# Palletizing robot arm with a carton gripper

## Who needs it
- Packing and distribution halls that run their own lines and repair them with their own fitters.
- They stack cartons by hand today, and want to handle whole layers later.

## What it must do
- Stack cartons of 373 ± 10 × 450 × 513 mm, up to 20 kg each, on a 1,200 × 1,000 mm pallet.
- The pallet stands on the floor, long side toward the robot, its centre 2.1 m from the robot's turning axis. The stack is up to 2.0 m high with its pallet, and a carton must pass 100 mm above it.
- For the operator's own layer grippers: payload 180 kg, gripper included, at a reach of 3,195 mm.
- Carry another 50 kg of the user's equipment on the arm.
- Keep the load level, and set it down at any angle in plan.
- Serve every direction round itself, turning at 105°/s.

## Safety
- If power or air fails, the arm stays where it is and the carton stays held.
- Limits of travel to ISO 10218-1.

## What it must fit
- Operator's grippers: twelve M12 screws on a 125 mm circle, 160 mm pilot, 10 mm dowel on the same circle.
- Control cabinet, supplied separately: 400 V drive power, 24 V. Air at 6 bar.
- Concrete floor. For pallet trucks, nothing on the floor beyond 1.4 m from the turning axis, apart from the cables to the cabinet.
- At most 2,000 kg with gripper, without load.

## Surroundings and upkeep
- Dusty halls at 0 to 45 °C, hosed down: IP65.
- A fitter changes a motor without taking the arm apart, and the robot then finds its stored positions without new teaching.

## Volume and making
- 500 a year.
- We machine, fabricate, paint, wire and assemble. Suppliers offer castings, forgings, mouldings, extrusions, gears, drives, hydraulics, pneumatics and electronics.

# The design

**1. The stack sets the shoulder's height**

The gripper holds a carton's underside 803 mm below the tool flange, and the flange lies 250 mm below the wrist axis. Passing 100 mm over a 2.0 m stack therefore puts the wrist axis at 2,100 + 803 + 250 = 3,153 mm. Over the pallet, the tool axis works from about 1.6 to 2.65 m out.

I choose a link arm of 1,350 mm and a forearm of 1,220 mm, with the shoulder 350 mm in front of the turning axis and the tool 280 mm beyond the wrist axis. With the link at its lower limit, 5° above level, the reach is 350 + 1,350 cos 5° + 1,220 + 280 = 3,195 mm.

Bolted straight to the floor, the shoulder would stand at 675 mm. Even at 1.6 m out, the wrist would be √(970² + 2,478²) = 2,661 mm away, and the arm is 2,570 mm long. A pedestal of 1,150 mm cures that: the farthest point over the stack is now 2,417 mm away. The bottom layer at 2.65 m still leaves the link about 15° above level.

**2. Five driven axes, without levelling rods**

A pallet needs a level flange that turns, so a sixth axis would be a drive without a job. Two sets of parallel rods could keep the flange level and save the wrist's tilting motor. They would add about five pin bearings that wear, in a machine whose owner pays for the repairs. I drive the tilt (A5) instead.

**3. A gas-loaded cylinder carries half the arm**

At full reach the payload alone asks 180 × 9.81 × 2.845 = 5,000 N m of the shoulder. With the arm and the user's 50 kg I estimate 11,000. Unaided, the motor would have to hold 11,000 / (208 × 0.85) = 62 N m.

A pulling cylinder, 63 mm bore and 36 mm rod, works on a 260 mm crank. At 121 bar it gives 12.1 × 2,099 mm² = 25 kN on a lever of 249 mm, or 6,300 N m. The motor's share falls to 27 N m, within the 36 N m of the size that A1, A2 and A3 share.

| Axis | Must hold, N m | Drive rated / peak, N m | Brake at the joint, N m |
|---|---|---|---|
| A1 | none | 3,100 / 7,800 | 9,440 |
| A2 | 4,700 | 6,300 / 15,000 | 45 × 208 = 9,360 |
| A3 | 4,350 | 4,900 / 12,000 | 45 × 192 = 8,640 |
| A5 | 494 from the payload, plus the wrist | 1,170 / 3,500 | 13 × 138 = 1,790 |
| A6 | none | 490 / 1,225 | not needed to hold |

A1 swings an estimated 3,300 kg m². Its peak torque gives 2.4 rad/s², so 105°/s takes 0.78 s.

Bought cycloidal reducers also serve as the joints' bearings. A1's takes 20.6 kN m of tilt. It sees an estimated 13 at rest and 7 more when A2 starts, so the controller must give A2 0.75 s to reach speed or to brake a descent, and longer while A1 turns: even without the payload, the arm then pulls outward with (13 − 5.6) / 9.81 × 1.83² = 2.5 kN, about 0.5 m above the bearing, or 1.3 kN m more.

**4. Iron near the shoulder, aluminium beyond the elbow**

Base, column and link arm are ductile iron. At its cable window the link is a box of 266 × 146 mm with 10 mm walls. It carries about 7 kN m at rest, which is 7 × 10⁶ / 546,000 = 13 MPa. Common grades bear about 120 in endless bending with a notch, so strength does not decide its size.

Forearm and wrist frame are A356. Iron of the same shape would weigh about 2.6 times as much, and A3 has only 550 N m in hand.

At 500 a year, sand casting suits these hollow shapes. It asks for 2° of draft, 4 mm of machining allowance, and openings that carry the cores and let the sand out.

**5. A full turn that still ends at a solid stop**

A fixed lug cannot allow ±185°. A lug on the column therefore pushes a slider 66 mm either way along a rod, against polyurethane rings. Behind each ring a steel sleeve folds at about 120 kN. Full load, reach and speed bring an estimated 6.4 kJ, of which the motor's rotor has 0.8, and that takes 6,400 / 120 = 53 mm. A sleeve 60 mm long folds by only 42 and would leave 1.4 kJ to the brake. Mine is 80 mm long, folds by 56 and takes 6.7 kJ alone, which is only 5% over an estimate and doesn't yet prove the stop.

A2 and A3 have polyurethane buffers for slow overtravel.

**6. Cables that twist without being pulled**

The cable set lies in a spiral inside the base and rises through a hollow A1. Between its clamps 1.85 m are free, so a half turn of 185° twists it by 100° a metre. It passes inside the link arm and loops round elbow and wrist. Air and signals cross A6 in a rotary union, so ±350° there twists no cable.

**7. A carton held twice**

Two 32 mm air cylinders clamp with 830 N. A 20 kg carton then needs a friction coefficient of only 196 / (2 × 830) = 0.12. If it slips, a hook lies under it: 196 N × 0.27 m = 53 N m, against the drive's 94.

The jaw can close 20 mm further than the nominal carton and open 105 mm. Check valves keep jaw and hook shut without air or current, and push-button valves release them by hand.

**8. Repairs by the operator's fitters**

- Two motor sizes serve five axes. Each motor comes off with four screws, and its pinion slides out of a seal that stays behind.
- Each axis has a gauge cartridge over a conical notch, or on A6 over a 3 mm hole. A probe finds the notch or hole, and a board on the column keeps the zeroing data.

**9. A pedestal that leaves room for pallet trucks**

Four legs splay 7° onto a floor plate of 1,480 × 1,240 mm with eight M20 anchors. A tilt of 39 kN m, the most A1's bearing takes in an emergency, pulls hardest on a corner anchor when it acts near the diagonal. With 1.94 and 2.51 m² as the anchors' summed squares of distance, that is 39 × √((0.66 / 1.94)² + (0.56 / 2.51)²) = 16 kN, weight aside. Sideways forces, which act more than a metre above the floor, come on top and must be worked out. Whether the anchors hold also depends on the concrete's grade and thickness, which the buyer must tell us. The cable duct's outlet is the farthest point, at 1.19 m.

**Making**

- Castings: sand cast, then milled, with holes drilled in jigs.
- Pedestal: sawn hollow sections and laser-cut plate, welded. Its four pads are faced afterwards, because welding warps them.
- Shafts, pins, tubes and cylinder parts: turned, and ground where they seal or fit. Pinions are hobbed and case-hardened.
- Boxes, covers and gripper plates: laser cut, some bent or milled. Motor housings and gripper beams: sawn extrusions.
- Bought: reducers, stators, rotors, brakes, resolvers, bearings, seals, accumulators, pneumatics, connectors.

**Assembly**

1. Weld, face, drill and paint the pedestal.
2. Build the five motors on the bench.
3. Join column and base through the A1 reducer, on a stand open from below. Fit the guide tube.
4. Add link arm, forearm and wrist, then motors and counterbalance.
5. Lay the cable set in open clamps, close them, and fit tray and connector panel. Fill with oil and set the zeros.
6. On site, pin and bolt the robot to its pedestal, then fit the gripper.

**Check against the brief**

| Target | Verdict |
|---|---|
| Cartons, 20 kg | Held at rest by calculation; hard stops to be tested |
| Pallet and 2.0 m stack | Met: 2,417 of 2,570 mm |
| Reach 3,195 mm | Met |
| Payload 180 kg | Missed while A1 turns and A2 starts or stops in 0.75 s, otherwise to be tested: the drives hold it with its centre on the tool axis, but A1's bearing has only 3% in hand, before the pull of A1's own turning is counted |
| 50 kg on the arm | Counted in A2's load; M8 threads provided; to be tested with the payload |
| Level load, any angle | Met over the pallet: A5 levels, A6 turns ±350°. With the arm stretched up and back, A5 meets its limit first |
| Full turn, 105°/s | Turn met, ±185°; speed to be tested |
| Power or air fails | Holding met by calculation; stopping from speed to be tested |
| ISO 10218-1 | Missed: the A2 and A3 buffers do not stop full load at full speed, and A1's stop cannot be adjusted. A1 needs bolt-on stops that can be shifted |
| Gripper flange | Met: twelve M12 on 125 mm, 160 mm pilot, 10 mm dowel on the same circle |
| Cabinet and air | Met: 400 V, 24 V, 6 bar |
| Floor, 1.4 m | Space met: 1.19 m; the anchors' hold is open |
| 2,000 kg | Not shown yet: 1,097 + 670 + 65 = 1,832 kg by estimate, and the changes under "Next" must fit into the other 168; to be added up once they are drawn, then weighed |
| 0 to 45 °C, IP65 | To be tested; the cylinder is sized for 180 bar at 55 °C, with a 250 bar bursting disc |
| Motor change, stored positions | Motor change missed so far: four screws free each motor, but the arm must be propped, as the brake leaves with the motor, and the gas can lift the empty arm (6,300 against 11,000 − 5,000 N m), so A2, A3 and A5 need locks that hold at any angle, wherever a dead motor leaves them; accuracy of the new zero to be tested |

**Weak spots, of which I accept the last two**

- The A1 sleeve uses nearly all its stroke in the worst overrun, and the tipping slider may bend its rod. Both are then renewed. The shiftable stops must get longer sleeves, and a rod that bears the tipping.
- The A2 and A3 buffers do not stop a runaway at full speed and load. After such a blow they are renewed and the arm is inspected. Folding stops like A1's must replace them, sized for that blow; the castings and A1's bearing must bear their force, and the cable bracket must clear the link on A3's longer way. The counterbalance now ends 18 mm past A2's buffer and needs more stroke, but with the link upright it is all but shut, so its rear pivot must move back.
- If the counterbalance loses its gas, A2's brake holds 9,360 of 11,000 N m, friction aside. The gauge must be watched. A2 needs a brake well above 11,000 / 208 = 53 N m, so the motor it shares with A1 and A3 may grow.
- The cable spiral is reached only from below, so a new cable set means lifting the robot off its pedestal.
- Tools made for the six M10 screws of ISO 9409-1 need an adapter.

**Next**

The model below has none of these changes yet.

1. Size and draw A1's shiftable stops, the folding stops of A2 and A3, the counterbalance's longer stroke and its rear pivot, A2's brake and the locks. This holds up the release.
2. Run A1, A2 and A3 into their stops at full load and speed with the brakes open, also before release.
3. Work out A2's slower starts and stops. They are controller settings, needed for the 180 kg test and so before release.

design.py (build123d, millimetres) builds the pieces and their assembly, and ends with product, the parts list, where each made piece names the folder of its shop programs. Its other words: bodies: what moves as one, the first standing still; joins: how the copies of a body hold; joints: a tree, each at 0 in the pose drawn; loops: pins that close a linkage; couples: gears, screws, belts and cables; followers: pushed along until they touch; springs: their two ends; order: each copy with the way it comes from, and how far; show: about six seconds of the product at work; stands: false if it is held, hung or bolted down; mounted: what a wall, door or bench holds; pushed: stays until it is moved on; yearly: how many are made in a year; spec: the ratings, loads, sizes and flows of such a product; drives: what moves each axis; tools: tool points with their payload; harnesses: wires and cables with their ends, holds and runs, cut to length. Part 1 of 5:

FILE: design.py
"""Five-axis palletizing robot, 180 kg at 3195 reach, on its pedestal and with a carton gripper.

Each link has its own frame: X runs out along the arm, Y to the robot's left, Z up.
"""
import functools
import math
from types import SimpleNamespace as Sizes

from build123d import *


ADD, CUT, KEEP = Mode.ADD, Mode.SUBTRACT, Mode.INTERSECT

# ---------------------------------------------------------------- axes
PEDESTAL_H = 1150
SHOULDER_X, SHOULDER_Z = 350, 675
LINK_L, FORE_L = 1350, 1220
WRIST_X, FLANGE_Z = 280, -250
POSE = {"A1": 55, "A2": -40, "A3": 96, "A5": -56, "A6": 125}
RANGE = {"A1": (-185, 185), "A2": (-140, -5), "A3": (0, 155), "A5": (-150, 110), "A6": (-350, 350)}
SPEED = {"A1": 105, "A2": 107, "A3": 114, "A5": 173, "A6": 242}

# ---------------------------------------------------------------- castings
STOCK, DRAFT = 4, 2  # machining allowance and pattern draft

BASE = Sizes(half=415, cut=255, waist=400, foot=35, bench=90, top=198, drum_r=232, room_r=212, roof=160, rear=-320,
             bridge=[(-205, 30), (205, 30), (98, 192, 25), (-98, 192, 25)],
             fork=[(210, 92, 14), (385, 92, 14), (382, 174, 14), (210, 174, 14)],
             buttress=[(150, 30), (370, 30), (238, 188, 30), (150, 188)],
             bolt_r=455, bolt_angle=7.5, bolt_seat=32, pin_r=440, pin_d=20, tunnel=(170, 100), tunnel_z=104, sump=222, drain=(102, 15, 175),
             clamp_at=(40, -275), clamp_z=68)
# The base's pockets stop short of the ring that the A1 screws bear on, and of the corners where tunnel and buttresses meet the drum.
# The rear wall runs down to a sill, which ties the feet together and seats the box's gasket
POCKETS = Sizes(ring_r=174, mouth=(-130, 320), tunnel_x=-168, rear_wall=26, sill=20, buttress_y=144, buttress_w=44)
# The column's lug pushes the slider over against either ring. In an overrun the sleeve behind that ring folds at 120 kN over 56 mm,
# which takes the 6.4 kJ of full load, reach and speed without the brake; it is then renewed. The slider's flat foot runs 0.3 over
# a milled and greased track, so it leans 0.6 degrees at most. The sliding stop
A1_STOP = Sizes(x=-282, z=228, rod_d=40, slider=(60, 64), horn=30, buffer=(54, 6), sleeve=(48, 3.5, 80), travel=66, lug=44, floor=188,
                lug_half=(28, 16), lug_r=295, lug_z=(262, 306), track=(68, 204), track_z=198, play=0.3)
A1_STOP.half = A1_STOP.travel + A1_STOP.slider[1] / 2 + A1_STOP.buffer[1] + A1_STOP.sleeve[2]

COLUMN = Sizes(foot_r=245, foot_z=240, deck=362, roof=340, tower=530, crown=875, tower_angle=192, face_y=41, hub_y=37, carrier_y=45, motor_y=77,
               recess_r=166, notch=(28, 264, 300), wall=12, apex=(130, 540, 246), pivot=(-435, 630), boss_r=56, boss_y=-152, tail_y=66, tail_t=61,
               clamp_at=(205, -75), clamp_z=406, window=(40, 500, 150, 170), box_at=(-392, 452), box_y=50, box_turn=-34,
               jacks=[(224, a) for a in (-20, -40, -60, -100, -140)], steady_in=6, bore_clamp_z=383, blend=20,
               side_pad=(133, 396, 44, 60), dress=((23, 222, 583), (-0.33, 0.91, 0.25), 30))
# The column's shell seen from the left: x, z and how far its rim stands out in y.
COLUMN_RIM = [(556, 675, 160), (528, 778, 148), (453, 853, 140), (350, 881, 138), (240, 860, 140), (130, 803, 146), (20, 722, 154),
              (-65, 630, 162), (-130, 520, 162), (-148, 425, 150), (-90, 362, 150), (60, 345, 150), (205, 366, 112), (320, 410, 118),
              (430, 476, 140), (520, 564, 160)]
# From rim to crown: share of the outline, share of the height.
SHELL_RINGS = [(1, 0), (0.996, 0.2), (0.992, 0.4), (0.987, 0.6), (0.98, 0.77), (0.962, 0.91), (0.925, 0.98), (0.87, 1), (0.79, 1),
               (0.69, 1), (0.57, 1), (0.44, 1), (0.31, 1), (0.18, 1), (0.06, 1)]
TAIL = [(60, 742), (-100, 684, 300), (-310, 680, 400), (-496, 708, 62), (-512, 560, 90), (-345, 440, 300), (-150, 345), (60, 345)]
TAIL_PLAN = [(70, 172), (-120, 160), (-530, 106)]  # its left face, from above
TAIL_WINDOW = [(-72, 630, 8), (-350, 614, 20), (-358, 572, 16), (-285, 526, 30), (-140, 520, 10)]
A2_STOP = Sizes(r=(218, 275), angles=(249, 262.5), y=-62, buffer_r=245, buffer_y=-39, lug_half=20)

LINK = Sizes(parting=-190, wall=10, corner=40, hub_r=212, hub_y=-15, back_y=-262, head_r=170, head_y=-115, head_back_y=-276,
             crank=260, crank_r=48, crank_y=-250, eye=(212, 212), hole_x=938, hole_d=50, door_d=200, cover_r=116,
             exit=(830, 220, 84), clamp_x=1030, clamp_y=-276, head_boss=(45, 36))
# x, lowest z, highest z, y of the right and of the left face
LINK_ROWS = [(0, -200, 200, -250, -52), (195, -183, 183, -258, -76), (390, -163, 163, -266, -106), (585, -146, 146, -271, -122),
             (780, -133, 133, -273, -127), (975, -127, 127, -271, -127), (1165, -135, 135, -265, -125), (1350, -154, 154, -258, -124)]
A3_STOP = Sizes(r=198, half=20, y=-97, link_y=-80, fore_y=-114, angles=(158, 357))

FORE = Sizes(wall=10, corner=24, parting=30, hub_r=168, hub_y=-83, carrier_y=-55, motor_y=125, tip_r=135, tip_y=-92, tip_back_y=-212,
             doors=((450, 0, -128), (790, -14, -182)), door_d=80, cover_r=52,
             bracket=(260, -96, 88), clamps=((560, -150, 70), (950, -206, 52)), clip=(205, 30, 170),
             load_z=176, load_bosses=(150, 20), load_pitch=70)
FORE_ROWS = [(-20, -150, 174, -52, 112), (160, -126, 165, -68, 108), (340, -106, 150, -94, 80), (520, -97, 134, -124, 35),
             (700, -96, 121, -155, -15), (880, -102, 110, -182, -62), (1050, -114, 104, -199, -92), (1220, -124, 104, -204, -100)]
FORE_TAIL = [(60, 164), (-130, 178, 120), (-188, 202, 14), (-232, 118, 14), (-178, 10, 100), (-135, -80), (60, -80)]
FORE_RIB = [(90, 50, 24, 122), (390, 34, 15, 82), (690, 16, 5, -14)]  # x, z, half height, y of the crest

WRIST = Sizes(wall=12, drum_r=120, top=-90, bottom=-210, pad_z=-80, pad=140, hub_r=124, hub_y=-66, carrier_y=-45, motor_y=124, roof=-108,
              carrier_z=-232, clamp=(196, -66), clamp_z=-62, jacks=[(108, a) for a in (-90, -30, 0, 30)],
              pads=[(110, a) for a in (75, 125, 175, 215)], window=(112, -132, 56), hatch=(88, 16, 84, 96), room_y=(-13, 99))
# Sections of the neck from hub to drum: x, y and z of the lower and of the upper left corner, and the belly's radius.
WRIST_NECK = [((-60, 116, -98), (66, 116, 94), 24), ((20, 116, -160), (114, 122, 28), 40), ((120, 124, -193), (172, 146, -50), 62),
              ((195, 128, -198), (214, 164, -85), 68), ((250, 112, -196), (250, 168, -94), 68)]

# ---------------------------------------------------------------- drives
# Cycloidal reducers; z runs from the carrier's face through the case. Their sizes and teeth
A1 = Sizes(name="A1", kind="hollow cycloidal reducer, RV-320C class", carrier_d=370, body_d=400, flange_d=470, flange=(24, 50), length=110,
           bore=124, case_bolts=(222, 18, 16), case_tapped=False, carrier_bolts=(150, 12, 16), carrier_tapped=True, cord=3,
           module=2.5, teeth=(18, 106), gear=(118, 143), ratio=35.61, kg=(20, 52, 8), hub_d=55, seal=(72, 8), steady=(55, 80, 13), tube_d=120)
A2 = Sizes(name="A2", kind="cycloidal reducer, RV-700N class", carrier_d=330, body_d=350, flange_d=395, flange=(34, 60), length=150,
           bore=50, case_bolts=(187, 24, 12), case_tapped=False, carrier_bolts=(143, 18, 16), carrier_tapped=True, cord=3,
           module=1.5, teeth=(18, 72), gear=(126, 142), ratio=52, kg=(17, 78, 2), hub_d=45, seal=(62, 8), steady=None)
A3 = Sizes(name="A3", kind="cycloidal reducer, RV-500N class", carrier_d=250, body_d=280, flange_d=325, flange=(32, 60), length=130,
           bore=34, case_bolts=(152, 24, 12), case_tapped=True, carrier_bolts=(104, 15, 16), carrier_tapped=False, cord=3,
           module=1.25, teeth=(18, 72), gear=(108, 122), ratio=48, kg=(16, 34, 1), hub_d=45, seal=(62, 8), steady=(30, 55, 13))
A5 = Sizes(name="A5", kind="cycloidal reducer, RV-160N class", carrier_d=176, body_d=200, flange_d=238, flange=(25, 47), length=100,
           bore=34, case_bolts=(110, 16, 10), case_tapped=True, carrier_bolts=(70, 9, 12), carrier_tapped=False, cord=2.5,
           module=1.25, teeth=(18, 54), gear=(82, 94), ratio=46, kg=(7, 12, 0.5), hub_d=32, seal=(47, 7), steady=(30, 55, 13))
A6 = Sizes(name="A6", kind="hollow cycloidal reducer, RV-50C class", carrier_d=166, body_d=192, flange_d=234, flange=(2, 22), length=92,
           bore=68, case_bolts=(107, 12, 8), case_tapped=False, carrier_bolts=(45, 8, 10), carrier_tapped=True, cord=2.5,
           module=1.5, teeth=(37, 123), gear=(102, 119), ratio=32.54, kg=(6, 7, 2.5), hub_d=60, seal=(80, 7), steady=None, tube_d=65)
REDUCERS = [A1, A2, A3, A5, A6]
for r in REDUCERS:
    r.centres, r.hollow, r.pilot = r.module * sum(r.teeth) / 2, r in (A1, A6), 8
# A1's bearing takes 20.6 kN m of tilt in service and 39 in an emergency stop. At full load and reach it holds 13,
# and the controller gives A2 0.75 s to reach its speed there, which adds 7.
TORQUE = {"A1": (3100, 7800), "A2": (6300, 15000), "A3": (4900, 12000), "A5": (1170, 3500), "A6": (490, 1225)}

# Servomotors of 36 and 10 N m, shut and without a fan; z runs from the IEC 60072 flange's face to the cap. The stators are tooth-wound and potted,
# so their end turns are short, and windows in the rotors' laminations keep the inertia down. Their insides
MAIN = Sizes(name="Main motor", w=190, notch=62, bolt_r=107.5, bolt=12, spigot=180, pilot=4, cord=3, flange=20, shield=(216, 236), end=270,
             cap=(146, 112, 66, 5), tie=(86, 52, 6), bore=170, stator=(28, 40, 140, 152), rotor_d=124, rotor_web=(7, 9, 5), seat=42, collar=46,
             front=(35, 72, 17), rear=(25, 52, 15), brake=(120, 180, 30, 45, 6), resolver=(52, 17, 16), spline=(1.5, 18, 61), socket_z=163,
             journal=(31, 16, 0.04), run_out=16, chip_room=6, shoulder=40, shim=(30, 42), armature=(104, 6),
             rating="400 V 6 kW 36 N m", kg=(10.4, 4.2, 2.4, 0.2), brake_nm=45, shrunk=0.05, shrink_fit=0.2, discs=(256, 230))
SMALL = Sizes(name="Wrist motor", w=126, notch=37, bolt_r=65, bolt=8, spigot=110, pilot=3, cord=2.5, flange=14, shield=(186, 200), end=226,
              cap=(98, 72, 43, 4), tie=(57, 29, 4), bore=100, stator=(22, 31, 121, 130), rotor_d=70, rotor_web=(4, 6, 3), seat=24, collar=30,
              front=(25, 52, 15), rear=(15, 35, 11), brake=(80, 158, 18, 29, 4), resolver=(37, 10, 14), spline=(1, 17, 40), socket_z=141,
              journal=(20, 10, 0.03), run_out=12, chip_room=4, shoulder=23, shim=(18, 25), armature=(66, 4),
              rating="400 V 2.5 kW 10 N m", kg=(3, 1.3, 0.8, 0.1), brake_nm=13, shrunk=0.035, shrink_fit=0.12, discs=(170, 148))
MOTOR_OF = {"A1": MAIN, "A2": MAIN, "A3": MAIN, "A5": SMALL, "A6": SMALL}
BACKLASH = 0.05  # taken off each gear's teeth, in modules
# Each pinion is pressed on its shaft's ground journal (diameter, length, interference), up to the shoulder. That centres and holds it, and its grip
# of 190 and 65 N m is over twice the peak torque, so the spline behind it doesn't fret. A neck lets the hob run out, and an undercut the broach.
AIR_GAP, SHIM = 0.3, 0.5  # of a brake; the shim under its hub is picked by depth gauge, from the rear bearing's shoulder, before the shield goes on
BRAKE_SEAT = 3  # depth of the recess that centres a brake in its shield
SEAL_LEAD = (2, 3.5)  # depth and length of the cone that opens a seal's lip, to DIN 3760
TOOL = Sizes(d=160, h=18, bolt_r=62.5, bolts=12, m=12, dowel=10, bore=59)
# The wrist tube's collar centres the flange on the A6 carrier, and pins clock the three
COLLAR = Sizes(d=70, z=(4, 36), groove=(66.8, 28, 30.8), dowel=(8, 20), key=(3, 8), top=180)

# Counterbalance, charged to 80 bar with the link arm upright, when its two accumulators hold 1.85 l of nitrogen:
# 121 bar and 6.3 kN m at full reach, 180 bar and 38 kN in a fast stroke at 55 degrees C.
# Its pins stand 524 to 843 apart: 821 at A2's limit, 825 where the buffer meets its lug, and the rest lets that be squeezed by 18.
# z runs from the rear pivot to the rod's eye. Its inside
BALANCER = Sizes(y=-180, bore=63, od=82, barrel=(52, 417), thread=(68, 2, 18), head=(407, 461), rod_d=36, piston=30, reach=456, eye_r=42, eye_w=38,
                 neck=62, stud=(24, 21, 4, 28), slot=59, pin=135, ears=((112, 127), (108, 195)), accumulator=(112, 180))
# The cylinder eye is screwed in until a dog-point screw in the barrel finds its hole, which sets the accumulators within 3 degrees
# and the length within 1; a lock nut then preloads the thread
EYE_LOCK = Sizes(nut=(88, 8), hook=(5, 4), z=60, hole=(8, 4), screw=(8, 10), dog=(5.5, 4))
# The rod's bush is a gland that screws into the head from outside. From the oil outward: guide, seal and wiper, the last two in closed grooves
# to ISO 5597 and ISO 6195. Each is a diameter with its z
BUSH = Sizes(gallery=48, nose=(42, 419), spigot=(58, 431, 441), groove=(54, 433.5, 436.8), thread=(64, 2, 447), seal=(46, 443, 452), wiper=(44, 455, 460), lip=41.5)
# Both eyes hold a spherical plain bearing, ISO 12240-1 series E, which follows the column's tail as it bends; a shoulder and a DIN 472 ring shut it in.
EYE_BEARING = Sizes(bore=40, d=62, inner_w=28, outer_w=22, ball=53, shoulder=56, groove=(65, 2.15))
# The controller brakes A2 and A3 inside their ranges. The buffers stop an axis that is jogged past them; after a blow at speed they are renewed and the arm is inspected.
BUFFER = (36, 30, 10)  # across, high, stud

# Zeroing: at these angles each cartridge stands over a conical notch in the next link. The probe screws on in place of the cap, pushes the
# sprung pin across the 3 mm gap, and finds where it sinks deepest. The angles and the cartridge's inside
ZERO = {"A1": -20, "A2": -90, "A3": 50, "A5": -45, "A6": 0}
GAUGE = Sizes(ear=14, half=14, reach=32, notch=10, head=(20, 24), nose=(9, 22), pin=(4, -29, 11), button=(6.5, 3), spring=(5.4, 0.5, -8), stroke=7,
              sinks=(6.1, 4.2), foot_z=248, shoulder_r=232, wrist_r=152, tube_z=-77, bracket=(20, 10), screws=[(0, 54), (0, 74)])

# ---------------------------------------------------------------- boxes and cable holders
BOX = Sizes(depth=195, w=270, z=(42, 310), t=3, frame=6, gasket=3, rebate=(236, 234, 10), screws=(250, 248), feet=(202, 80))
# Panel and converter lid close metal to metal. Their gaskets of closed-cell EPDM foam lie in rebates inside the screws, squeezed by a third;
# at 1.5 N a millimetre they bow neither lid by 0.02 between two screws
FOAM = Sizes(t=3, rebate=2)
GLAND = Sizes(z=108, w=76, high=20, hole=52, screws=60)  # seals the box where the cable set leaves it
TRAY = Sizes(d=720, t=2, z=12, screw_r=345, drain=20)  # closes the base from below and carries the cable set's spiral
# Earth studs stand in bare threads, and each lead's ring has a nut of its own. Their places
EARTH = Sizes(hexagon=5, high=25, ring=2, nut=6.8, washer=1, base=(-368, -175), column=(-20, -180), link=(1130, -62), box=(-60, 120), pedestal=(500, 260))
PANEL = Sizes(motor=(0, 75), data=(-70, 10), tool=(-25, 10), air=(25, 10), earth=(70, 10))  # from the panel's middle
CONVERTER = Sizes(size=(200, 140, 67), room=(168, 108), rebate=(179, 119, 10), wall=9, stud=5, board=(156, 96, 1.6), posts=(144, 84), post=12, screws=(187, 127), lid=4,
                  feet=((-45, 30), (45, 30)), sockets=[(x, y) for y in (-28, 28) for x in (-46, 0, 46)])

# ---------------------------------------------------------------- pedestal
STAND = Sizes(top=(1110, 900, 25), floor=(1480, 1240, 25), window=(770, 460), anchors=[(x, y) for y in (-560, 560) for x in (-660, -220, 220, 660)],
              leg=(140, 6), splay=7, leg_x=468, leg_y=360, pin_d=16, pad=(96, 180, 5), pad_r=444,
              beam=(120, 160, 5), tie=(100, 160, 5), gusset_t=10, knee=(205, 185), front=(100, 185), rear=(160, 320),
              duct=(50, 80, 2), duct_top=1160, duct_run=280, stay=(5, 40, 130), stays=(330, 690))

# ---------------------------------------------------------------- gripper; z runs up to the tool flange's face
# At 6 bar its two cylinders clamp with 830 N and have 20 of stroke in hand, and the pads hold five times the carton's weight.
GRIP = Sizes(x=(-305, 290), w=400, plate=(-12, 3), profile=(45, 90), jaw_w=450, fixed=(15, -720), jaw_x=78, jaw=(16, -780), pad=6,
             pad_top=-290, slide=(40, 170, 15), rail=(-10, 280), carriage=(128, 92, 44, 30), cylinder=(-181, 14, 48), cylinder_y=130, bore=32, rod_d=12,
             stroke=(-20, 105), swivel=(150, -400), valve=(-240, -140), clips=(-130, 60, 220), hook_swing=90, finger=(-130, 28, 12), finger_y=205, carton=(373, 450, 513))
# Air and signals cross A6 in a rotary union that stands in the wrist's bore; a stay on a pin keeps its head from turning
UNION = Sizes(hub=(40, -50), flange=(90, 6), screw_r=38, d=58.5, body=150, head=(52, 184), port_z=-36, ports=10, stay_x=-17, pin_x=-60, pin=(8, 40, 11))


# ================================================================ planes, patterns and features
def up(z, x=0, y=0):
    return Plane((x, y, z), (1, 0, 0), (0, 0, 1))


def down(z, x=0, y=0):
    return Plane((x, y, z), (1, 0, 0), (0, 0, -1))


def left(y, x=0, z=0):
    return Plane((x, y, z), (1, 0, 0), (0, 1, 0))


def right(y, x=0, z=0):
    return Plane((x, y, z), (1, 0, 0), (0, -1, 0))


def front(x, y=0, z=0):
    return Plane((x, y, z), (0, 1, 0), (1, 0, 0))


def back(x, y=0, z=0):
    return Plane((x, y, z), (0, -1, 0), (-1, 0, 0))


def polar(r, angle, centre=(0, 0)):
    return centre[0] + r * math.cos(math.radians(angle)), centre[1] + r * math.sin(math.radians(angle))


def radial(plane, r, angle, height=0):
    """A plane that looks outward from the rim of a hub standing on the given plane."""
    origin = plane.from_local_coords((*polar(r, angle), height))
    return Plane(origin, plane.z_dir, origin - plane.from_local_coords((0, 0, height)))


def circle(r, count, start=0):
    return [polar(r, start + 360 * k / count) for k in range(count)]


def grid(a, b, centre=(0, 0)):
    return [(centre[0] + i * a / 2, centre[1] + j * b / 2) for i, j in ((-1, -1), (1, -1), (1, 1), (-1, 1))]


def border(a, b, spans):
    """Points round an oblong, with so many equal spans to a side."""
    corners = grid(a, b)
    return [(x0 + (x1 - x0) * k / spans, y0 + (y1 - y0) * k / spans) for (x0, y0), (x1, y1) in zip(corners, corners[1:] + corners[:1]) for k in range(spans)]


def oblong(a, b, r=0, centre=(0, 0)):
    return [(*p, r) for p in grid(a, b, centre)]


def lean(height):
    """What the draft takes off over a height."""
    return abs(height) * math.tan(math.radians(DRAFT))


def outline(plane, corners):
    """A face inside the corners (x, y) or (x, y, radius), looking along the plane's normal."""
    points, path = [Vector(*c[:2]) for c in corners], []
    for k, corner in enumerate(corners):
        p, r = points[k], corner[2] if len(corner) > 2 else 0
        a, b = (points[k - 1] - p).normalized(), (points[(k + 1) % len(points)] - p).normalized()
        half = math.radians(a.get_angle(b)) / 2
        path.append([p + a * (r / math.tan(half)), p + (a + b).normalized() * (r / math.sin(half) - r), p + b * (r / math.tan(half))] if r else [p])
    edges = []
    for here, there in zip(path, path[1:] + path[:1]):
        if len(here) == 3:
            edges.append(Edge.make_three_point_arc(*here))
        if (here[-1] - there[0]).length > 1e-6:
            edges.append(Edge.make_line(here[-1], there[0]))
    face = Face(Wire(edges))
    return plane * (face if face.normal_at().Z > 0 else -face)


def pad(plane, corners, height, mode=ADD, draft=0):
    """Extrudes an outline; a negative height goes behind the plane."""
    if height < 0:
        plane, corners = Plane(plane.origin, plane.x_dir, -plane.z_dir), [(c[0], -c[1], *c[2:]) for c in corners]
    if sum(a[0] * b[1] - a[1] * b[0] for a, b in zip(corners, corners[1:] + corners[:1])) < 0:
        corners = corners[::-1]
    return extrude(outline(plane, corners), abs(height), taper=draft, mode=mode)


def spin(plane, profile, mode=ADD):
    """Revolves a profile (r, z) or (r, z, radius) about the plane's normal."""
    return revolve(outline(Plane(plane.origin, plane.x_dir, -plane.y_dir), profile), Axis(plane.origin, plane.z_dir), mode=mode)


def band(bore, d, z0, z1):
    """The profile of a plain ring or disc."""
    return [(bore / 2, z0), (d / 2, z0), (d / 2, z1), (bore / 2, z1)]


def barrel(r, z0, z1, r0=0, r1=0):
    """The profile of a cast hub that is widest at the parting, z = 0, with its two edge radii."""
    return [(0, z0), (r - lean(z0), z0, r0), *([(r, 0)] if z0 < 0 < z1 else []), (r - lean(z1), z1, r1), (0, z1)]


def beam(rows, corner, wall=0, parting_y=None):
    """A smooth box section lofted along X, drafted from its parting; with a wall, the room inside it."""
    sections = []
    for x, z0, z1, y0, y1 in rows:
        z0, z1, y0, y1 = z0 + wall, z1 - wall, y0 + wall, y1 - wall
        parting = parting_y or (y0 + y1) / 2
        a, b = lean(y0 - parting), lean(y1 - parting)
        ra, rb = (min(corner - wall, 0.8 * abs(y - parting)) for y in (y0, y1))
        corners = [(y0, z0 + a, ra), (parting, z0), (y1, z0 + b, rb), (y1, z1 - b, rb), (parting, z1), (y0, z1 - a, ra)]
        sections.append(outline(front(x), corners).outer_wire())
    return Solid.make_loft(sections)


def shell(wall=0):
    """The column's egg-shaped shell, lofted from its rim to its crown; with a wall, the room inside it."""
    ax, az, ay = COLUMN.apex
    rings = []
    for share, rise in SHELL_RINGS:
        points = []
        for x, z, y in COLUMN_RIM:
            s = share * (1 - 1.2 * wall / math.hypot(x - ax, z - az))
            crown = ay - (ay - y) * share ** 2 if share > SHELL_RINGS[-1][0] else ay - 0.4
            points.append((ax + (x - ax) * s, COLUMN.face_y + wall + (crown - COLUMN.face_y - 2.1 * wall) * rise, az + (z - az) * s))
        rings.append(Wire([Edge.make_spline(points, periodic=True, parameters=list(range(len(points) + 1)))]))
    return Solid.make_loft(rings)


def neck(wall=0):
    """The wrist's neck, lofted from the hub to the drum; with a wall, the room inside it."""
    sections, y = [], WRIST.hub_y + 6 + wall
    for (x0, y0, z0), (x1, y1, z1), belly in WRIST_NECK:
        top = math.hypot(x1 - x0, z1 - z0) - wall
        corners = [(y, wall), (y0 - wall, wall, belly - wall), (y1 - wall, top, 22 - wall), (y, top)]
        sections.append(outline(Plane((x0, 0, z0), (0, 1, 0), (z1 - z0, 0, x0 - x1)), corners).outer_wire())
    return Solid.make_loft(sections)


def flank(module, teeth, thinning, r0, r1, steps):
    """Radius and half tooth angle along an involute flank of 20 degrees."""
    base = module * teeth / 2 * math.cos(math.radians(20))
    involute = lambda r: math.tan(math.acos(min(base / r, 1))) - math.acos(min(base / r, 1))
    half = (math.pi / 2 - thinning) / teeth + involute(module * teeth / 2)
    return [(r, math.degrees(half - involute(r))) for r in (r0 + (r1 - r0) * k / steps for k in range(steps + 1))]


def gear(plane, module, teeth, thinning=BACKLASH):
    """A spur gear's section, with a tooth on +X."""
    root, tip = module * (teeth / 2 - 1.25), module * (teeth / 2 + 1)
    side = flank(module, teeth, thinning, max(root, module * teeth / 2 * math.cos(math.radians(20))), tip, 2)
    foot, edges = side[0][1], []
    for k in range(teeth):
        a, step = 360 * k / teeth, 360 / teeth
        for way in (-1, 1):
            edges.append(Edge.make_three_point_arc(*(polar(r, a + way * half) for r, half in side)))
            if side[0][0] > root:
                edges.append(Edge.make_line(polar(root, a + way * foot), polar(side[0][0], a + way * foot)))
        edges.append(Edge.make_three_point_arc(*(polar(tip, a + way * side[-1][1]) for way in (-1, 0, 1))))
        edges.append(Edge.make_line(polar(root, a + foot), polar(root, a + step - foot)))
    face = Face(Wire(edges))
    return plane * (face if face.normal_at().Z > 0 else -face)


def spline_socket(m):
    """Corners of the broached spline that slides on a motor's shaft."""
    module, teeth, _ = m.spline
    side = flank(module, teeth, 0, module * (teeth / 2 - 1), module * (teeth / 2 + 1.02), 4)
    return [polar(r, 360 * k / teeth + way * half) for k in range(teeth) for way in (-1, 1) for r, half in side[::-way]]


# Machined features are kept as lists that the models and the machine programs share. A feature's plane looks out of the metal.
PITCH = {3: 0.5, 4: 0.7, 5: 0.8, 6: 1, 8: 1.25, 10: 1.5, 12: 1.75, 16: 2, 20: 2.5, 24: 3}
CLEAR = {3: 3.4, 4: 4.5, 5: 5.5, 6: 6.6, 8: 9, 10: 11, 12: 13.5, 16: 17.5, 20: 22, 24: 25}
HEAD = {3: 5.5, 4: 7, 5: 8.5, 6: 10, 8: 13, 10: 16, 12: 18, 16: 24, 20: 30}
KEY = {3: 2.5, 4: 3, 5: 4, 6: 5, 8: 6, 10: 8, 12: 10, 16: 14, 20: 17}
PLAY, SEAT_PLAY = 0.02, 0.03  # off a pilot, and more on a reducer's seat: a pinion runs within 0.035 of its gears' centre
TIGHT, PRESSED = 0.01, 0.03  # interference of rings that are shut in, and of rings and pins that hold by it alone
SQUEEZED = 0.8  # what is left of an O-ring's or gasket's thickness
POINT = math.tan(math.radians(31)) / 2  # length of a 118 degree drill's point, in diameters


def facing(plane, d, bore=0, over=STOCK, reach=0):
    """A faced disc, or an oblong if d is a pair; bore is the diameter that is open already, reach how high its neighbours stand."""
    return Sizes(kind="facing", plane=plane, d=d, bore=bore, over=over, reach=reach)


def seat(plane, d, depth, lead=1, clear=0, cored=False, over=0):
    """A round recess; clear is the diameter that is open already, and a cored one takes a reducer and is cast to within the allowance."""
    return Sizes(kind="seat", plane=plane, d=d + SEAT_PLAY * cored, depth=depth, lead=lead, clear=clear, cored=cored, over=over)


def sealed_seat(plane, d, depth, cord, clear=0, cored=False):
    """A spigot's seat, with a step at its mouth in which an O-ring is squeezed by a fifth."""
    return [seat(plane, d, depth, 0, clear, cored), seat(plane, d + 2.6 * cord, SQUEEZED * cord, 0.3, d)]


def ring_seat(plane, bore, cord, clear):
    """A shallow recess with an O-ring at its wall, which keeps the oil from the bolts round it."""
    return seat(plane, bore + 2 * cord + 0.4, SQUEEZED * cord, 0, clear)


def way(plane, d, depth):
    """A bore that stays as cast."""
    return Sizes(**vars(seat(plane, d, depth, 0)) | {"kind": "way"})


def holes(plane, points, d, depth, sink=None, ream=False, over=0):
    return Sizes(kind="holes", plane=plane, points=points, d=d, depth=depth, sink=sink, ream=ream, over=over, tap=0)


def tapped(plane, points, m, thread, pitch=None, over=0):
    pitch = pitch or PITCH[m]
    return Sizes(kind="holes", plane=plane, points=points, d=round(m - pitch, 2), depth=thread + 2 * pitch, sink=None, ream=False,
                 over=over, tap=m, pitch=pitch, thread=thread)


def sunk(plane, points, m, depth, sink=None):
    """Clearance holes, counterbored for cap screws."""
    return holes(plane, points, CLEAR[m], depth, (HEAD[m] + 1, sink or m + 0.5))


def cutter(cut):
    """The half section of what a feature takes away."""
    r, top = cut.d / 2, cut.over + 0.5 if cut.over else 0
    if cut.kind == "facing":
        return band(0, cut.d, 0, 30)
    if cut.kind != "holes":
        return [(0, -cut.depth), (r, -cut.depth), *([(r, -cut.lead), (r + cut.lead, 0)] if cut.lead else [(r, top)]), (0, top)]
    wide, deep = cut.sink or ((cut.tap, cut.thread) if cut.tap else (cut.d, 0))
    step = [(r, -deep), (wide / 2, -deep)] if deep else []
    return [(0, -cut.depth - POINT * cut.d), (r, -cut.depth), *step, (wide / 2, top), (0, top)]


def machine(cuts):
    """Cuts a list of features into the piece that is being built."""
    tools = [(cut, Solid.extrude(outline(Plane.XY, oblong(*cut.d, 10)), (0, 0, 30)) if isinstance(cut.d, tuple)
              else Solid.revolve(outline(Plane.XZ, cutter(cut)), 360, Axis.Z)) for cut in cuts]
    add([cut.plane * Pos(*point) * tool for cut, tool in tools for point in getattr(cut, "points", CENTRE)], mode=CUT)


def thread(male, d, start, end, pitch=None):
    return {"male": male, "d": d, "pitch": pitch or PITCH[d], "from": list(start), "to": list(end)}


def threads_of(cuts):
    return [thread(False, c.tap, c.plane.from_local_coords((*p, 0)), c.plane.from_local_coords((*p, -c.thread)), c.pitch)
            for c in cuts if getattr(c, "tap", 0) for p in c.points]


CENTRE = [(0, 0)]


def clamp_holes(bore):
    """A cable clamp's screws; its cables run along X."""
    return [(0, -bore / 2 - 9), (0, bore / 2 + 9)]


def clamp_height(bore):
    return bore + 9


def turned_plane(plane, angle):
    return Plane(plane.location * Rot(0, 0, angle))


def case_bolts(r):
    return circle(*r.case_bolts[:2], 180 / r.case_bolts[1])


def carrier_bolts(r):
    """Tapped carriers have an even ring; through-bolted ones three groups between the cranks."""
    radius, count, m = r.carrier_bolts
    step = round(math.degrees((HEAD[m] + 3) / radius))
    return circle(radius, count) if r.carrier_tapped else [polar(radius, a + (k - count // 6) * step) for a in (60, 180, 300) for k in range(count // 3)]


def motor_bolts(m):
    return circle(m.bolt_r, 4, 45)


# ================================================================ the five castings, as their patterns give them
SHOULDER = (SHOULDER_X, SHOULDER_Z)
A1_MOTOR_AT = polar(A1.centres, COLUMN.tower_angle)
A6_MOTOR_AT = (WRIST_X, A6.centres)
# Each motor's flange on its casting, turned so that the sockets (on its -X side) point as they should, and each reducer's carrier face.
MOTOR_SEAT = {"A1": turned_plane(up(COLUMN.tower, *A1_MOTOR_AT), 180), "A2": left(COLUMN.motor_y, *SHOULDER),
              "A3": turned_plane(left(FORE.motor_y), 180), "A5": turned_plane(left(WRIST.motor_y), 125), "A6": up(WRIST.pad_z, *A6_MOTOR_AT)}
CARRIER = {"A1": up(BASE.top - A1.pilot), "A2": right(COLUMN.carrier_y, *SHOULDER), "A3": right(FORE.carrier_y),
           "A5": right(WRIST.carrier_y), "A6": up(WRIST.carrier_z, WRIST_X)}
BASE_CLAMP = down(BASE.clamp_z, *BASE.clamp_at)  # holds the outer end of the cable set's spiral
BORE_CLAMP = turned_plane(right(clamp_height(38) / 2, 0, COLUMN.bore_clamp_z), 90)  # holds the cable set on the A1 axis, above the guide tube
DECK_CLAMP = turned_plane(up(COLUMN.clamp_z, *polar(*COLUMN.clamp_at)), COLUMN.clamp_at[1])
DRESS_SEAT = Plane(COLUMN.dress[0], Vector(COLUMN.dress[1]).cross(Vector(0, 0, 1)), COLUMN.dress[1])  # for the holder of a user's hoses
LINK_CLAMP = right(LINK.clamp_y, LINK.clamp_x)
FORE_BRACKET = right(FORE.bracket[1], *FORE.bracket[::2])
FORE_CLAMPS = [right(y, x, z) for x, y, z in FORE.clamps]
FORE_DOORS = [right(y, x, z) for x, z, y in FORE.doors]
FORE_CLIP = turned_plane(up(FORE.clip[2], *FORE.clip[:2]), 90)
# Seats for the 50 kg that the user may fix on the forearm: two threads in bosses on top, and two in the tail's end.
TAIL_TOP, TAIL_HEEL = (Vector(x, FORE.parting, z) for x, z, _ in FORE_TAIL[2:4])
LOAD_SEATS = [up(FORE.load_z, *FORE.load_bosses), Plane((TAIL_TOP + TAIL_HEEL) / 2, TAIL_TOP - TAIL_HEEL, (TAIL_TOP - TAIL_HEEL).cross(Vector(0, 1, 0)))]
LOAD_HOLES = circle(FORE.load_pitch / 2, 2, 90)
WRIST_CLAMP = turned_plane(up(WRIST.clamp_z, *WRIST.clamp), 90)
CONVERTER_SEAT = turned_plane(right(COLUMN.box_y, *COLUMN.box_at), COLUMN.box_turn)


def gauge(notch):
    """The seat of the cartridge that reads a notch."""
    return notch.offset(GAUGE.reach)


def on_hub(hub, r, angle, y):
    """A plane that looks left beside a hub, with its X toward the hub's axis."""
    x, z = polar(r, angle, hub)
    return Plane((x, y, z), (hub[0] - x, 0, hub[1] - z), (0, 1, 0))


TIP_NOTCH_Y = WRIST.hub_y + GAUGE.ear - GAUGE.reach
NOTCHES = {"column": [radial(up(0), COLUMN.foot_r, 270 - ZERO["A1"], GAUGE.foot_z)],
           "link": [left(LINK.hub_y, GAUGE.shoulder_r), left(A3_STOP.link_y, LINK_L - A3_STOP.r)],
           "fore": [left(TIP_NOTCH_Y, FORE_L - GAUGE.wrist_r)],
           "tool": [radial(up(0), A6.tube_d / 2, 270 - ZERO["A6"], GAUGE.tube_z - FLANGE_Z)]}
GAUGES = {"base": [gauge(radial(up(0), COLUMN.foot_r, 270, GAUGE.foot_z))],
          "fore": [gauge(on_hub((0, 0), A3_STOP.r, 180 + ZERO["A3"], A3_STOP.link_y))],
          "wrist": [gauge(on_hub((0, 0), GAUGE.wrist_r, 180 + ZERO["A5"], TIP_NOTCH_Y)), gauge(radial(up(0, WRIST_X), A6.tube_d / 2, 270, GAUGE.tube_z))]}


def gauge_ear(plane, root):
    """The lug on a hub's rim that holds a cartridge beside it."""
    h = GAUGE.half
    pad(plane, [(-h, -h, 10), (root, -h - root / 3), (root, h + root / 3), (-h, h, 10)], -GAUGE.ear)


def gauge_post(plane, root):
    """The upright lug that holds a level cartridge."""
    h = GAUGE.half
    pad(plane, [(11, -h, 9), (11, h, 9), (-root, h + root / 4), (-root, -h - root / 4)], -GAUGE.ear)


def boss(plane, d, height):
    """A round cast boss under a face that will be machined."""
    spin(plane, [(0, -height), (d / 2 + 3 * lean(height), -height), (d / 2, STOCK), (0, STOCK)])


def clamp_boss(plane, bore, height):
    pad(plane.offset(-height), oblong(36, bore + 40, 10), height + STOCK, draft=DRAFT)


def base_outline(inset=0):
    """Eight-sided, with a foot at each cut corner and the sides drawn in between the feet."""
    h, c, w = BASE.half - inset, BASE.cut - inset / 2, BASE.waist - inset
    quarter = [(w, c - 130, 80), (h, c - 80, 80), (h, c + 25, 60), (c + 25, h, 60), (c - 80, h, 80), (c - 130, w, 80)]
    return [(*tuple(Vector(x, y).rotate(Axis.Z, turn))[:2], r) for turn in range(0, 360, 90) for x, y, r in quarter]


@functools.cache
def base_skin():
    b, s = BASE, A1_STOP
    with BuildPart() as p:
        # bench, fork bridges and the buttresses beside the front recess, trimmed to the foot's plan
        pad(right(b.half), [(-398, 20), (398, 20), (300, b.bench, 60), (-300, b.bench, 60)], 2 * b.half)
        spin(up(0), [(0, 0), (470, 0), (425, 30), (345, b.bench + 2), (0, b.bench + 2)], KEEP)
        pad(up(0), oblong(200, 2 * (s.half + s.lug + 4), 0, (b.rear - 90, 0)), b.top, CUT)
        pad(right(b.half), b.bridge, 2 * b.half)
        pad(front(-b.half), [(-402, 0), (402, 0), (395, 191, 24), (-395, 191, 24)], 2 * b.half, KEEP)
        pad(up(0), base_outline(3), b.top, KEEP, draft=1)
        for side in (-1, 1):
            with BuildPart() as rib:
                pad(right(side * 150 + 60), b.buttress, 120)
                pad(front(100, side * 150), [(-51, 30), (51, 30), (40, 187, 16), (-40, 187, 16)], 300, KEEP)
        pad(up(-STOCK), base_outline(), b.foot + STOCK, draft=DRAFT)
        spin(up(0), [(0, 20), (b.drum_r + 12, 20), (b.drum_r, b.top - 4, 10), (196, b.top - 4), (194, b.top + STOCK), (0, b.top + STOCK)])
        # cable tunnel to the connector box, with the track and the two lugs of the sliding stop
        pad(up(20), oblong(200, 2 * (s.half + s.lug + 8), 14, (b.rear + 80, 0)), s.floor - 20, draft=DRAFT)
        pad(up(b.foot), oblong(40, 2 * (s.half + s.lug + 10), 0, (b.rear - 20, 0)), b.top, CUT)
        for side in (-1, 1):
            pad(up(180), oblong(70, s.lug, 6, (s.x, side * (s.half + s.lug / 2 - 0.8))), s.z + 32 - 180, draft=DRAFT)
        pad(up(s.floor - 2, s.x), oblong(*s.track, 8), s.track_z + STOCK - s.floor + 2, draft=DRAFT)
        gauge_post(GAUGES["base"][0], 64)
    return p.part


@functools.cache
def base_cores():
    """The room under the drum with its tunnel, the pockets under the bench and the bosses of tray and clamp, and the two fork pockets."""
    b, k = BASE, POCKETS
    with BuildPart() as room:
        spin(up(0), [(0, -60), (372, -60), (372, 16, 10), (292, b.bench - 16, 30), (b.room_r + 6, b.bench - 16, 10), (b.room_r, b.roof + 12, 10),
                     (0, b.roof + 12)])
        for side in (-1, 1):
            pad(up(b.bench - 14), oblong(400, 60, 0, (0, side * (b.fork[0][0] + 18))), b.top, CUT)
        pad(back(b.rear + k.rear_wall, 0, k.sill + b.bench / 2), oblong(2 * b.half, b.bench), b.half, CUT)
        pad(back(-150, 0, b.tunnel_z), oblong(*b.tunnel, 16), 320)
        for x, wide in (k.mouth, (k.tunnel_x, 2 * (b.fork[0][0] - 18))):
            pad(back(x, 0, 98), oblong(wide, 148, 16), x - b.rear - k.rear_wall)
        pad(turned_plane(up(b.roof - STOCK), b.drain[1]), oblong(80, 34, 0, (b.room_r - 10, 0)), 40, CUT)
        pad(up(-60), oblong(300, 764, 30), b.bench + 60 - 14)
        for angle in range(45, 360, 90):
            pad(turned_plane(up(TRAY.z), angle), oblong(60, 26, 12, (TRAY.screw_r + 17, 0)), 60, CUT, draft=-DRAFT)
        pad(BASE_CLAMP, oblong(36, 78, 10), -12, CUT, draft=-DRAFT)
        for side in (-1, 1):
            pad(right(side * k.buttress_y + k.buttress_w / 2), [(100, 30), (300, 30), (300, 88, 20), (228, 173, 20), (100, 173)], k.buttress_w)
        spin(up(b.roof), [(0, -STOCK), (k.ring_r, -STOCK), (k.ring_r + 4, 12, 4), (k.ring_r + 10, 12), (k.ring_r + 10, 20), (0, 20)], CUT)
        spin(up(0), [(0, b.roof - STOCK), (A1.tube_d / 2 - STOCK, b.roof - STOCK), (A1.tube_d / 2 - STOCK - 3, b.top + 50), (0, b.top + 50)])
    forks = []
    for side in (-1, 1):
        with BuildPart() as fork:
            pad(front(-230), [(side * y, z, r) for y, z, r in b.fork], 460)
        forks.append(fork.part)
    return [room.part, *forks]


def recess_outline(grow=0):
    """The shoulder motor's recess: round, and drawn out toward the motor's sockets."""
    r = COLUMN.recess_r + grow
    corners = [(*polar(r / math.cos(math.radians(36)), a), r - 0.5) for a in (281, 353, 65, 137)]
    return corners + [(*polar(r / math.cos(math.radians(36)), 209), 70 + grow)]


def motor_recess():
    return Solid.make_loft([outline(right(y, *SHOULDER), recess_outline(grow)).outer_wire() for y, grow in ((COLUMN.motor_y + STOCK, 0), (260, 12))])


@functools.cache
def column_skin():
    c, s = COLUMN, A1_STOP
    with BuildPart() as tail:
        pad(right(c.face_y), TAIL, -155, draft=DRAFT)
        pad(up(300), TAIL_PLAN + [(x, y - c.tail_t) for x, y in TAIL_PLAN[::-1]], 500, KEEP)
        fillet([e for e in tail.faces().filter_by(lambda f: f.normal_at().Y > 0.9).sort_by(Axis.X)[0].edges() if e.center().X < -125], 12)
        pad(right(200), TAIL_WINDOW, 140, CUT, draft=DRAFT)
    with BuildPart() as cheek:
        spin(up(0), [(0, 330), (c.foot_r - 3, 330), (c.foot_r - 3, 425, 70), (170, 480), (0, 480)])
        pad(right(c.tail_y + 12), oblong(600, 400, 0, (0, 400)), -200, KEEP)
    with BuildPart() as p:
        spin(up(0), [(0, c.foot_z - STOCK), (c.foot_r, c.foot_z - STOCK), (c.foot_r, 305, 20), (c.foot_r - 7, 322, 20),
                     (c.foot_r, 340, 20), (c.foot_r, c.deck, 8), (0, c.deck)])
        add([shell(), cheek.part])
        fillet([e for e in p.edges().filter_by(GeomType.BSPLINE) if (e @ 0.5).Y > 190 and c.deck < (e @ 0.5).Z < 470 and e.length < 400], c.blend)
        pad(up(c.tower - 10, *A1_MOTOR_AT), oblong(242, 242, 20), 300, CUT)
        add(tail.part)
        spin(right(c.face_y + 20, *SHOULDER), barrel(199, 0, c.face_y + 20 + STOCK - c.hub_y))
        pad(up(c.crown), oblong(1200, 600), 20, CUT)
        pad(up(330, *A1_MOTOR_AT), oblong(104, 104, 40), 150)
        pad(up(330, *A1_MOTOR_AT), oblong(20, 90, 0, (-6, 76)), 150)
        loft([outline(up(z, *A1_MOTOR_AT), oblong(w, w, r)) for z, w, r in ((440, 90, 36), (505, 200, 24), (c.tower + STOCK, 200, 24))], ruled=True)
        spin(right(0, *c.pivot), [(0, -c.tail_y - 32), (c.boss_r + 4, -c.tail_y - 32), (c.boss_r - 17, STOCK - c.boss_y, 4), (0, STOCK - c.boss_y)])
        # stop lugs of A1 and A2, and the pads of the cable clamps and the converter box
        side = [(c.foot_r - 20, s.lug_half[0]), (c.foot_r, s.lug_half[0]), (s.lug_r, s.lug_half[1], 6)]
        pad(up(s.lug_z[0]), side + [(x, -y, *r) for x, y, *r in side[::-1]], s.lug_z[1] - s.lug_z[0])
        (r0, r1), (a0, a1) = A2_STOP.r, A2_STOP.angles
        pad(right(c.face_y + 8), [(*polar(r, a, SHOULDER), 8) for r, a in ((r0, a0), (r1, a0), (r1, a1), (r0, a1))], c.face_y + 8 - A2_STOP.y, draft=DRAFT)
        clamp_boss(DECK_CLAMP, 30, c.clamp_z - c.deck + 4)
        clamp_boss(BORE_CLAMP.offset(-STOCK), 38, 18)
        for foot in CONVERTER.feet:
            boss(CONVERTER_SEAT.shift_origin(CONVERTER_SEAT.from_local_coords(foot)), 30, 36)
        add(motor_recess(), mode=CUT)
        fillet([e for e in p.edges().filter_by(GeomType.BSPLINE) if min((e @ 0).Y, (e @ 1).Y) > 120 and math.dist(tuple(e @ 0.5)[::2], SHOULDER) < 215], 8)
        pad(radial(up(0), c.foot_r - 14, *c.side_pad[:2]), oblong(*c.side_pad[2:], 8), 14, draft=DRAFT)
    return p.part


@functools.cache
def link_skin():
    k = LINK
    crank = [(-k.crank_r, 150), (-k.crank_r, k.crank + k.crank_r, k.crank_r - 1), (k.crank_r - 8, k.crank + k.crank_r, k.crank_r - 1), (k.crank_r + 50, 150)]
    nose = [(-A2_STOP.lug_half - 1, -150), (-A2_STOP.lug_half - 1, -274, 10), (30, -274, 30), (120, -150)]
    eye = [(k.eye[0] - 70, 150), (k.eye[0] - 26, k.eye[1] + 32, 30), (k.eye[0] + 30, k.eye[1] + 32, 30), (k.eye[0] + 44, 150)]
    with BuildPart() as p:
        add(beam(LINK_ROWS, k.corner, 0, k.parting))
        spin(left(k.parting), barrel(k.hub_r, k.back_y + 4 - k.parting, k.hub_y + STOCK - k.parting, 45, 3))
        spin(left(k.parting, LINK_L), barrel(k.head_r, k.head_back_y - STOCK - k.parting, k.head_y + STOCK - k.parting, 6, 3))
        spin(left(k.parting, *polar(k.head_r - 2, k.head_boss[0], (LINK_L, 0))), barrel(k.head_boss[1] / 2, -76, 10, 8, 8))
        boss(right(k.back_y), 2 * k.cover_r + 24, 20)
        clamp_boss(LINK_CLAMP, 30, 24)
        boss(STUDS["link"], 26, 16)
        for corners, y0, y1 in ((crank, k.crank_y - STOCK, k.crank_y + BALANCER.pin + STOCK), (eye, k.parting - 14, k.parting + 14)):
            for y in (y0, y1):
                pad(right(k.parting), corners, k.parting - y, draft=DRAFT)
        pad(right(k.hub_y - 54), nose, -52, draft=DRAFT)
        pad(left(k.hub_y - 76, GAUGE.shoulder_r - 10), oblong(54, 36, 12), 76, draft=DRAFT)
        pad(right(k.hub_y - 110), [(-46, 170), (-46, 274, 6), (-26, 274, 6), (-26, 238), (22, 200), (22, 170)], -108)
        pad(left(-132, LINK_L - A3_STOP.r), oblong(46, 2 * A3_STOP.half + 3, 6), A3_STOP.link_y + 132, draft=DRAFT)
    return p.part

@functools.cache
def fore_skin():
    f, s = FORE, A3_STOP
    with BuildPart() as tail:
        for height in (70, -70):
            pad(right(f.parting), FORE_TAIL, height, draft=DRAFT)
        fillet([e for e in tail.edges() if abs(e.center().Y - f.parting) > 69 and e.center().X < 50 and e.center().Z > -70], 10)
    with BuildPart() as p:
        add(beam(FORE_ROWS, f.corner))
        spin(left(f.parting), barrel(f.hub_r, f.hub_y - STOCK - f.parting, 116 - f.parting, 3, 40))
        add(tail.part)
        spin(right(f.tip_y + STOCK, FORE_L), barrel(f.tip_r, 0, f.tip_y - f.tip_back_y + 2 * STOCK, 3, 8))
        pad(left(96), oblong(204, 204, 24), f.motor_y + STOCK - 96, draft=DRAFT)
        loft([outline(front(x, y, z), [(-24, -2 * h), (0, -h / 5), (0, h / 5), (-24, 2 * h)]) for x, z, h, y in FORE_RIB])
        for angle in s.angles:
            root = turned_plane(right(-30), angle)
            pad(root, oblong(46, 2 * s.half + 3, 6, (s.r, 0)), -30 - s.fore_y, draft=DRAFT)
            pad(root, oblong(58, 2 * s.half + 10, 6, (s.r - 16, 0)), -30 - s.y - BUFFER[0] / 2 - 2, draft=DRAFT)
        pad(NOTCHES["fore"][0].offset(-16), oblong(26, 36, 8), 16, draft=DRAFT)
        gauge_ear(GAUGES["fore"][0], 40)
        for door in FORE_DOORS:
            boss(door, 2 * f.cover_r + 20, 30)
        for plane, bore in ((FORE_BRACKET, 38), *((c, 25) for c in FORE_CLAMPS), (FORE_CLIP.offset(-STOCK), 18)):
            clamp_boss(plane, bore, 28)
        for point in LOAD_HOLES:
            spin(Plane(LOAD_SEATS[0].from_local_coords(point)), [(0, -18), (18, -18), (13, 0, 3), (0, 0)])
    return p.part


@functools.cache
def wrist_skin():
    w = WRIST
    with BuildPart() as p:
        spin(up(w.top, WRIST_X), [(0, w.bottom - STOCK - w.top), (w.drum_r - 3, w.bottom - STOCK - w.top), (w.drum_r, 0, 8), (0, 0)])
        loft([outline(up(z, WRIST_X, y), oblong(a, b, r)) for z, y, a, b, r in
              ((-186, 82, 60, 60, 28), (-166, 106, 102, 108, 46), (-130, 118, 130, 134, 44), (w.pad_z + STOCK, A6.centres, w.pad, w.pad, 14))])
        add(neck())
        spin(left(w.hub_y), barrel(w.hub_r, 0, w.motor_y - w.hub_y - 4, 0, 16))
        boss(left(w.motor_y), 176, 10)
        clamp_boss(WRIST_CLAMP, 25, 50)
        gauge_ear(GAUGES["wrist"][0], 38)
        gauge_post(GAUGES["wrist"][1], 17)
    return p.part


# ================================================================ cores and machining of the castings
@functools.cache
def column_cores():
    """The room in the shell with its windows, the recess of the pivot's cap, and the notches over the A1 bolts."""
    c = COLUMN
    with BuildPart() as room:
        add(shell(c.wall))
        spin(right(0, *SHOULDER), band(0, 396, -300, 0), CUT)
        spin(right(0, *polar(150, 209, SHOULDER)), band(0, 170, -300, 0), CUT)
        spin(right(0, *polar(A2_STOP.buffer_r, sum(A2_STOP.angles) / 2, SHOULDER)), band(0, 130, -c.face_y - 26, 0), CUT)
        pad(up(300), oblong(900, 900), c.deck + 4 - 300, CUT)
        pad(up(c.tower - 24, *A1_MOTOR_AT), oblong(266, 266, 32), 400, CUT)
        with BuildPart():
            spin(up(0), [(0, c.deck + 2), (c.foot_r - 16, c.deck + 2), (c.foot_r - 16, 418, 58), (166, 466), (0, 466)])
            pad(right(c.tail_y + 25), oblong(600, 400, 0, (0, 400)), -200, KEEP)
        pad(right(c.face_y + 40, *c.window[:2]), oblong(*c.window[2:], 50), 100)
        pad(radial(right(0, *SHOULDER), 150, 215, -138), oblong(70, 100, 30), 100)
    with BuildPart() as cap_room:
        spin(left(BALANCER_CAP_Y, *c.pivot), [(0, 0), (30, 0, 4), (34, 186), (32, 240), (0, 240)])
    with BuildPart() as notches:
        wide, low, high = c.notch
        for k in range(A1.case_bolts[1]):
            pad(turned_plane(up(low), (k + 0.5) * 360 / A1.case_bolts[1]), oblong(60, wide, 12, (A1.case_bolts[0] + 18, 0)), high - low)
    return [room.part, cap_room.part, notches.part]


@functools.cache
def link_cores():
    """The room in the arm with its openings, the recess in the elbow hub and the crank's slot."""
    k = LINK
    with BuildPart() as room:
        add(beam(LINK_ROWS, k.corner, k.wall, k.parting))
        spin(left(k.back_y + 16), barrel(k.hub_r - 14, 0, 108, 34, 10))
        spin(left(-137), barrel(k.hub_r - 4, 0, 140, 12), CUT)
        spin(left(0, LINK_L), band(0, 2 * k.head_r + 4, -300, 0), CUT)
        spin(right(k.back_y + 30), barrel(k.door_d / 2, 0, 90))
        pad(right(k.parting - 50, k.exit[0]), oblong(*k.exit[1:], 40), 90, draft=DRAFT)
        spin(left(k.parting + 30, k.hole_x), barrel(k.hole_d / 2 + 1, 0, 80))
    with BuildPart() as recess:
        spin(right(-214, LINK_L), [(0, 0), (126, 0, 16), (132, 110), (0, 110)])
    with BuildPart() as slot:
        pad(right(BALANCER.y + BALANCER.slot / 2), oblong(180, 150, 0, (0, k.crank + 8)), BALANCER.slot)
        spin(left(0), band(0, 2 * k.hub_r + 2, -300, 0), CUT)
    return [room.part, recess.part, slot.part]


@functools.cache
def fore_cores():
    """The room in the arm round the input shaft's tube, with its two doors, and the recess in the tip."""
    f = FORE
    with BuildPart() as room:
        add(beam(FORE_ROWS, f.corner, f.wall))
        pad(back(135), oblong(600, 600), 300, CUT)
        spin(left(0, FORE_L), band(0, 2 * f.tip_r - 8, -300, 0), CUT)
        pad(right(-15), [(170, 140), (-200, 160, 30), (-195, 90, 40), (-110, -130, 110), (60, -140, 100), (170, -95)], -105)
        spin(left(0), band(0, 92, -100, 200), CUT)
        for door in FORE_DOORS:
            spin(door.offset(-50), barrel(f.door_d / 2 + 2, 0, 110))
    with BuildPart() as recess:
        spin(right(-168, FORE_L), [(0, 0), (93, 0, 8), (97, 100), (0, 100)])
    return [room.part, recess.part]


@functools.cache
def wrist_cores():
    """The dry room in the hub and its neck, round the input shaft's tube; its two windows carry the core and let the sand out"""
    near, far = WRIST.room_y
    with BuildPart() as room:
        add(neck(WRIST.wall))
        for y0, y1 in ((-90, near), (far, 140)):
            spin(left(0), band(0, 232, y0, y1), CUT)
        spin(left(near), barrel(WRIST.hub_r - 22, 0, far - near, 10, 16))
        spin(up(0, WRIST_X), band(0, A6.body_d + 46, -300, 0), CUT)
        spin(up(0, *A6_MOTOR_AT), band(0, 150, -300, 0), CUT)
        spin(left(0), band(0, 70, -90, WRIST.motor_y), CUT)
        spin(right(-30, *WRIST.window[:2]), barrel(WRIST.window[2] / 2, 0, 60))
        pad(down(-140, *WRIST.hatch[:2]), oblong(*WRIST.hatch[2:], 24), 74)
    return [room.part]


BALANCER_CAP_Y = BALANCER.y - EYE_BEARING.inner_w / 2 + BALANCER.pin
BASE_BOLTS = [polar(BASE.bolt_r, a + b) for a in (45, 135, 225, 315) for b in (-BASE.bolt_angle, BASE.bolt_angle)]
BASE_PINS = circle(BASE.pin_r, 2, 45)
TRAY_SCREWS = circle(TRAY.screw_r, 4, 45)
BOX_SEAT = back(BASE.rear, 0, BASE.tunnel_z + 20)


def flank_plane(hub, r, angle, height, half):
    """The side of a stop lug that stands at an angle on a hub; half is negative for the clockwise side."""
    turned = turned_plane(hub, angle)
    return Plane(turned.from_local_coords((r, half, height)), turned.x_dir, turned.y_dir * half)


# Where earth studs, buffers and oil plugs screw into each casting.
STUDS = {"base": up(BASE.foot, *EARTH.base), "column": up(COLUMN.deck, *EARTH.column), "link": right(LINK.clamp_y, *EARTH.link)}
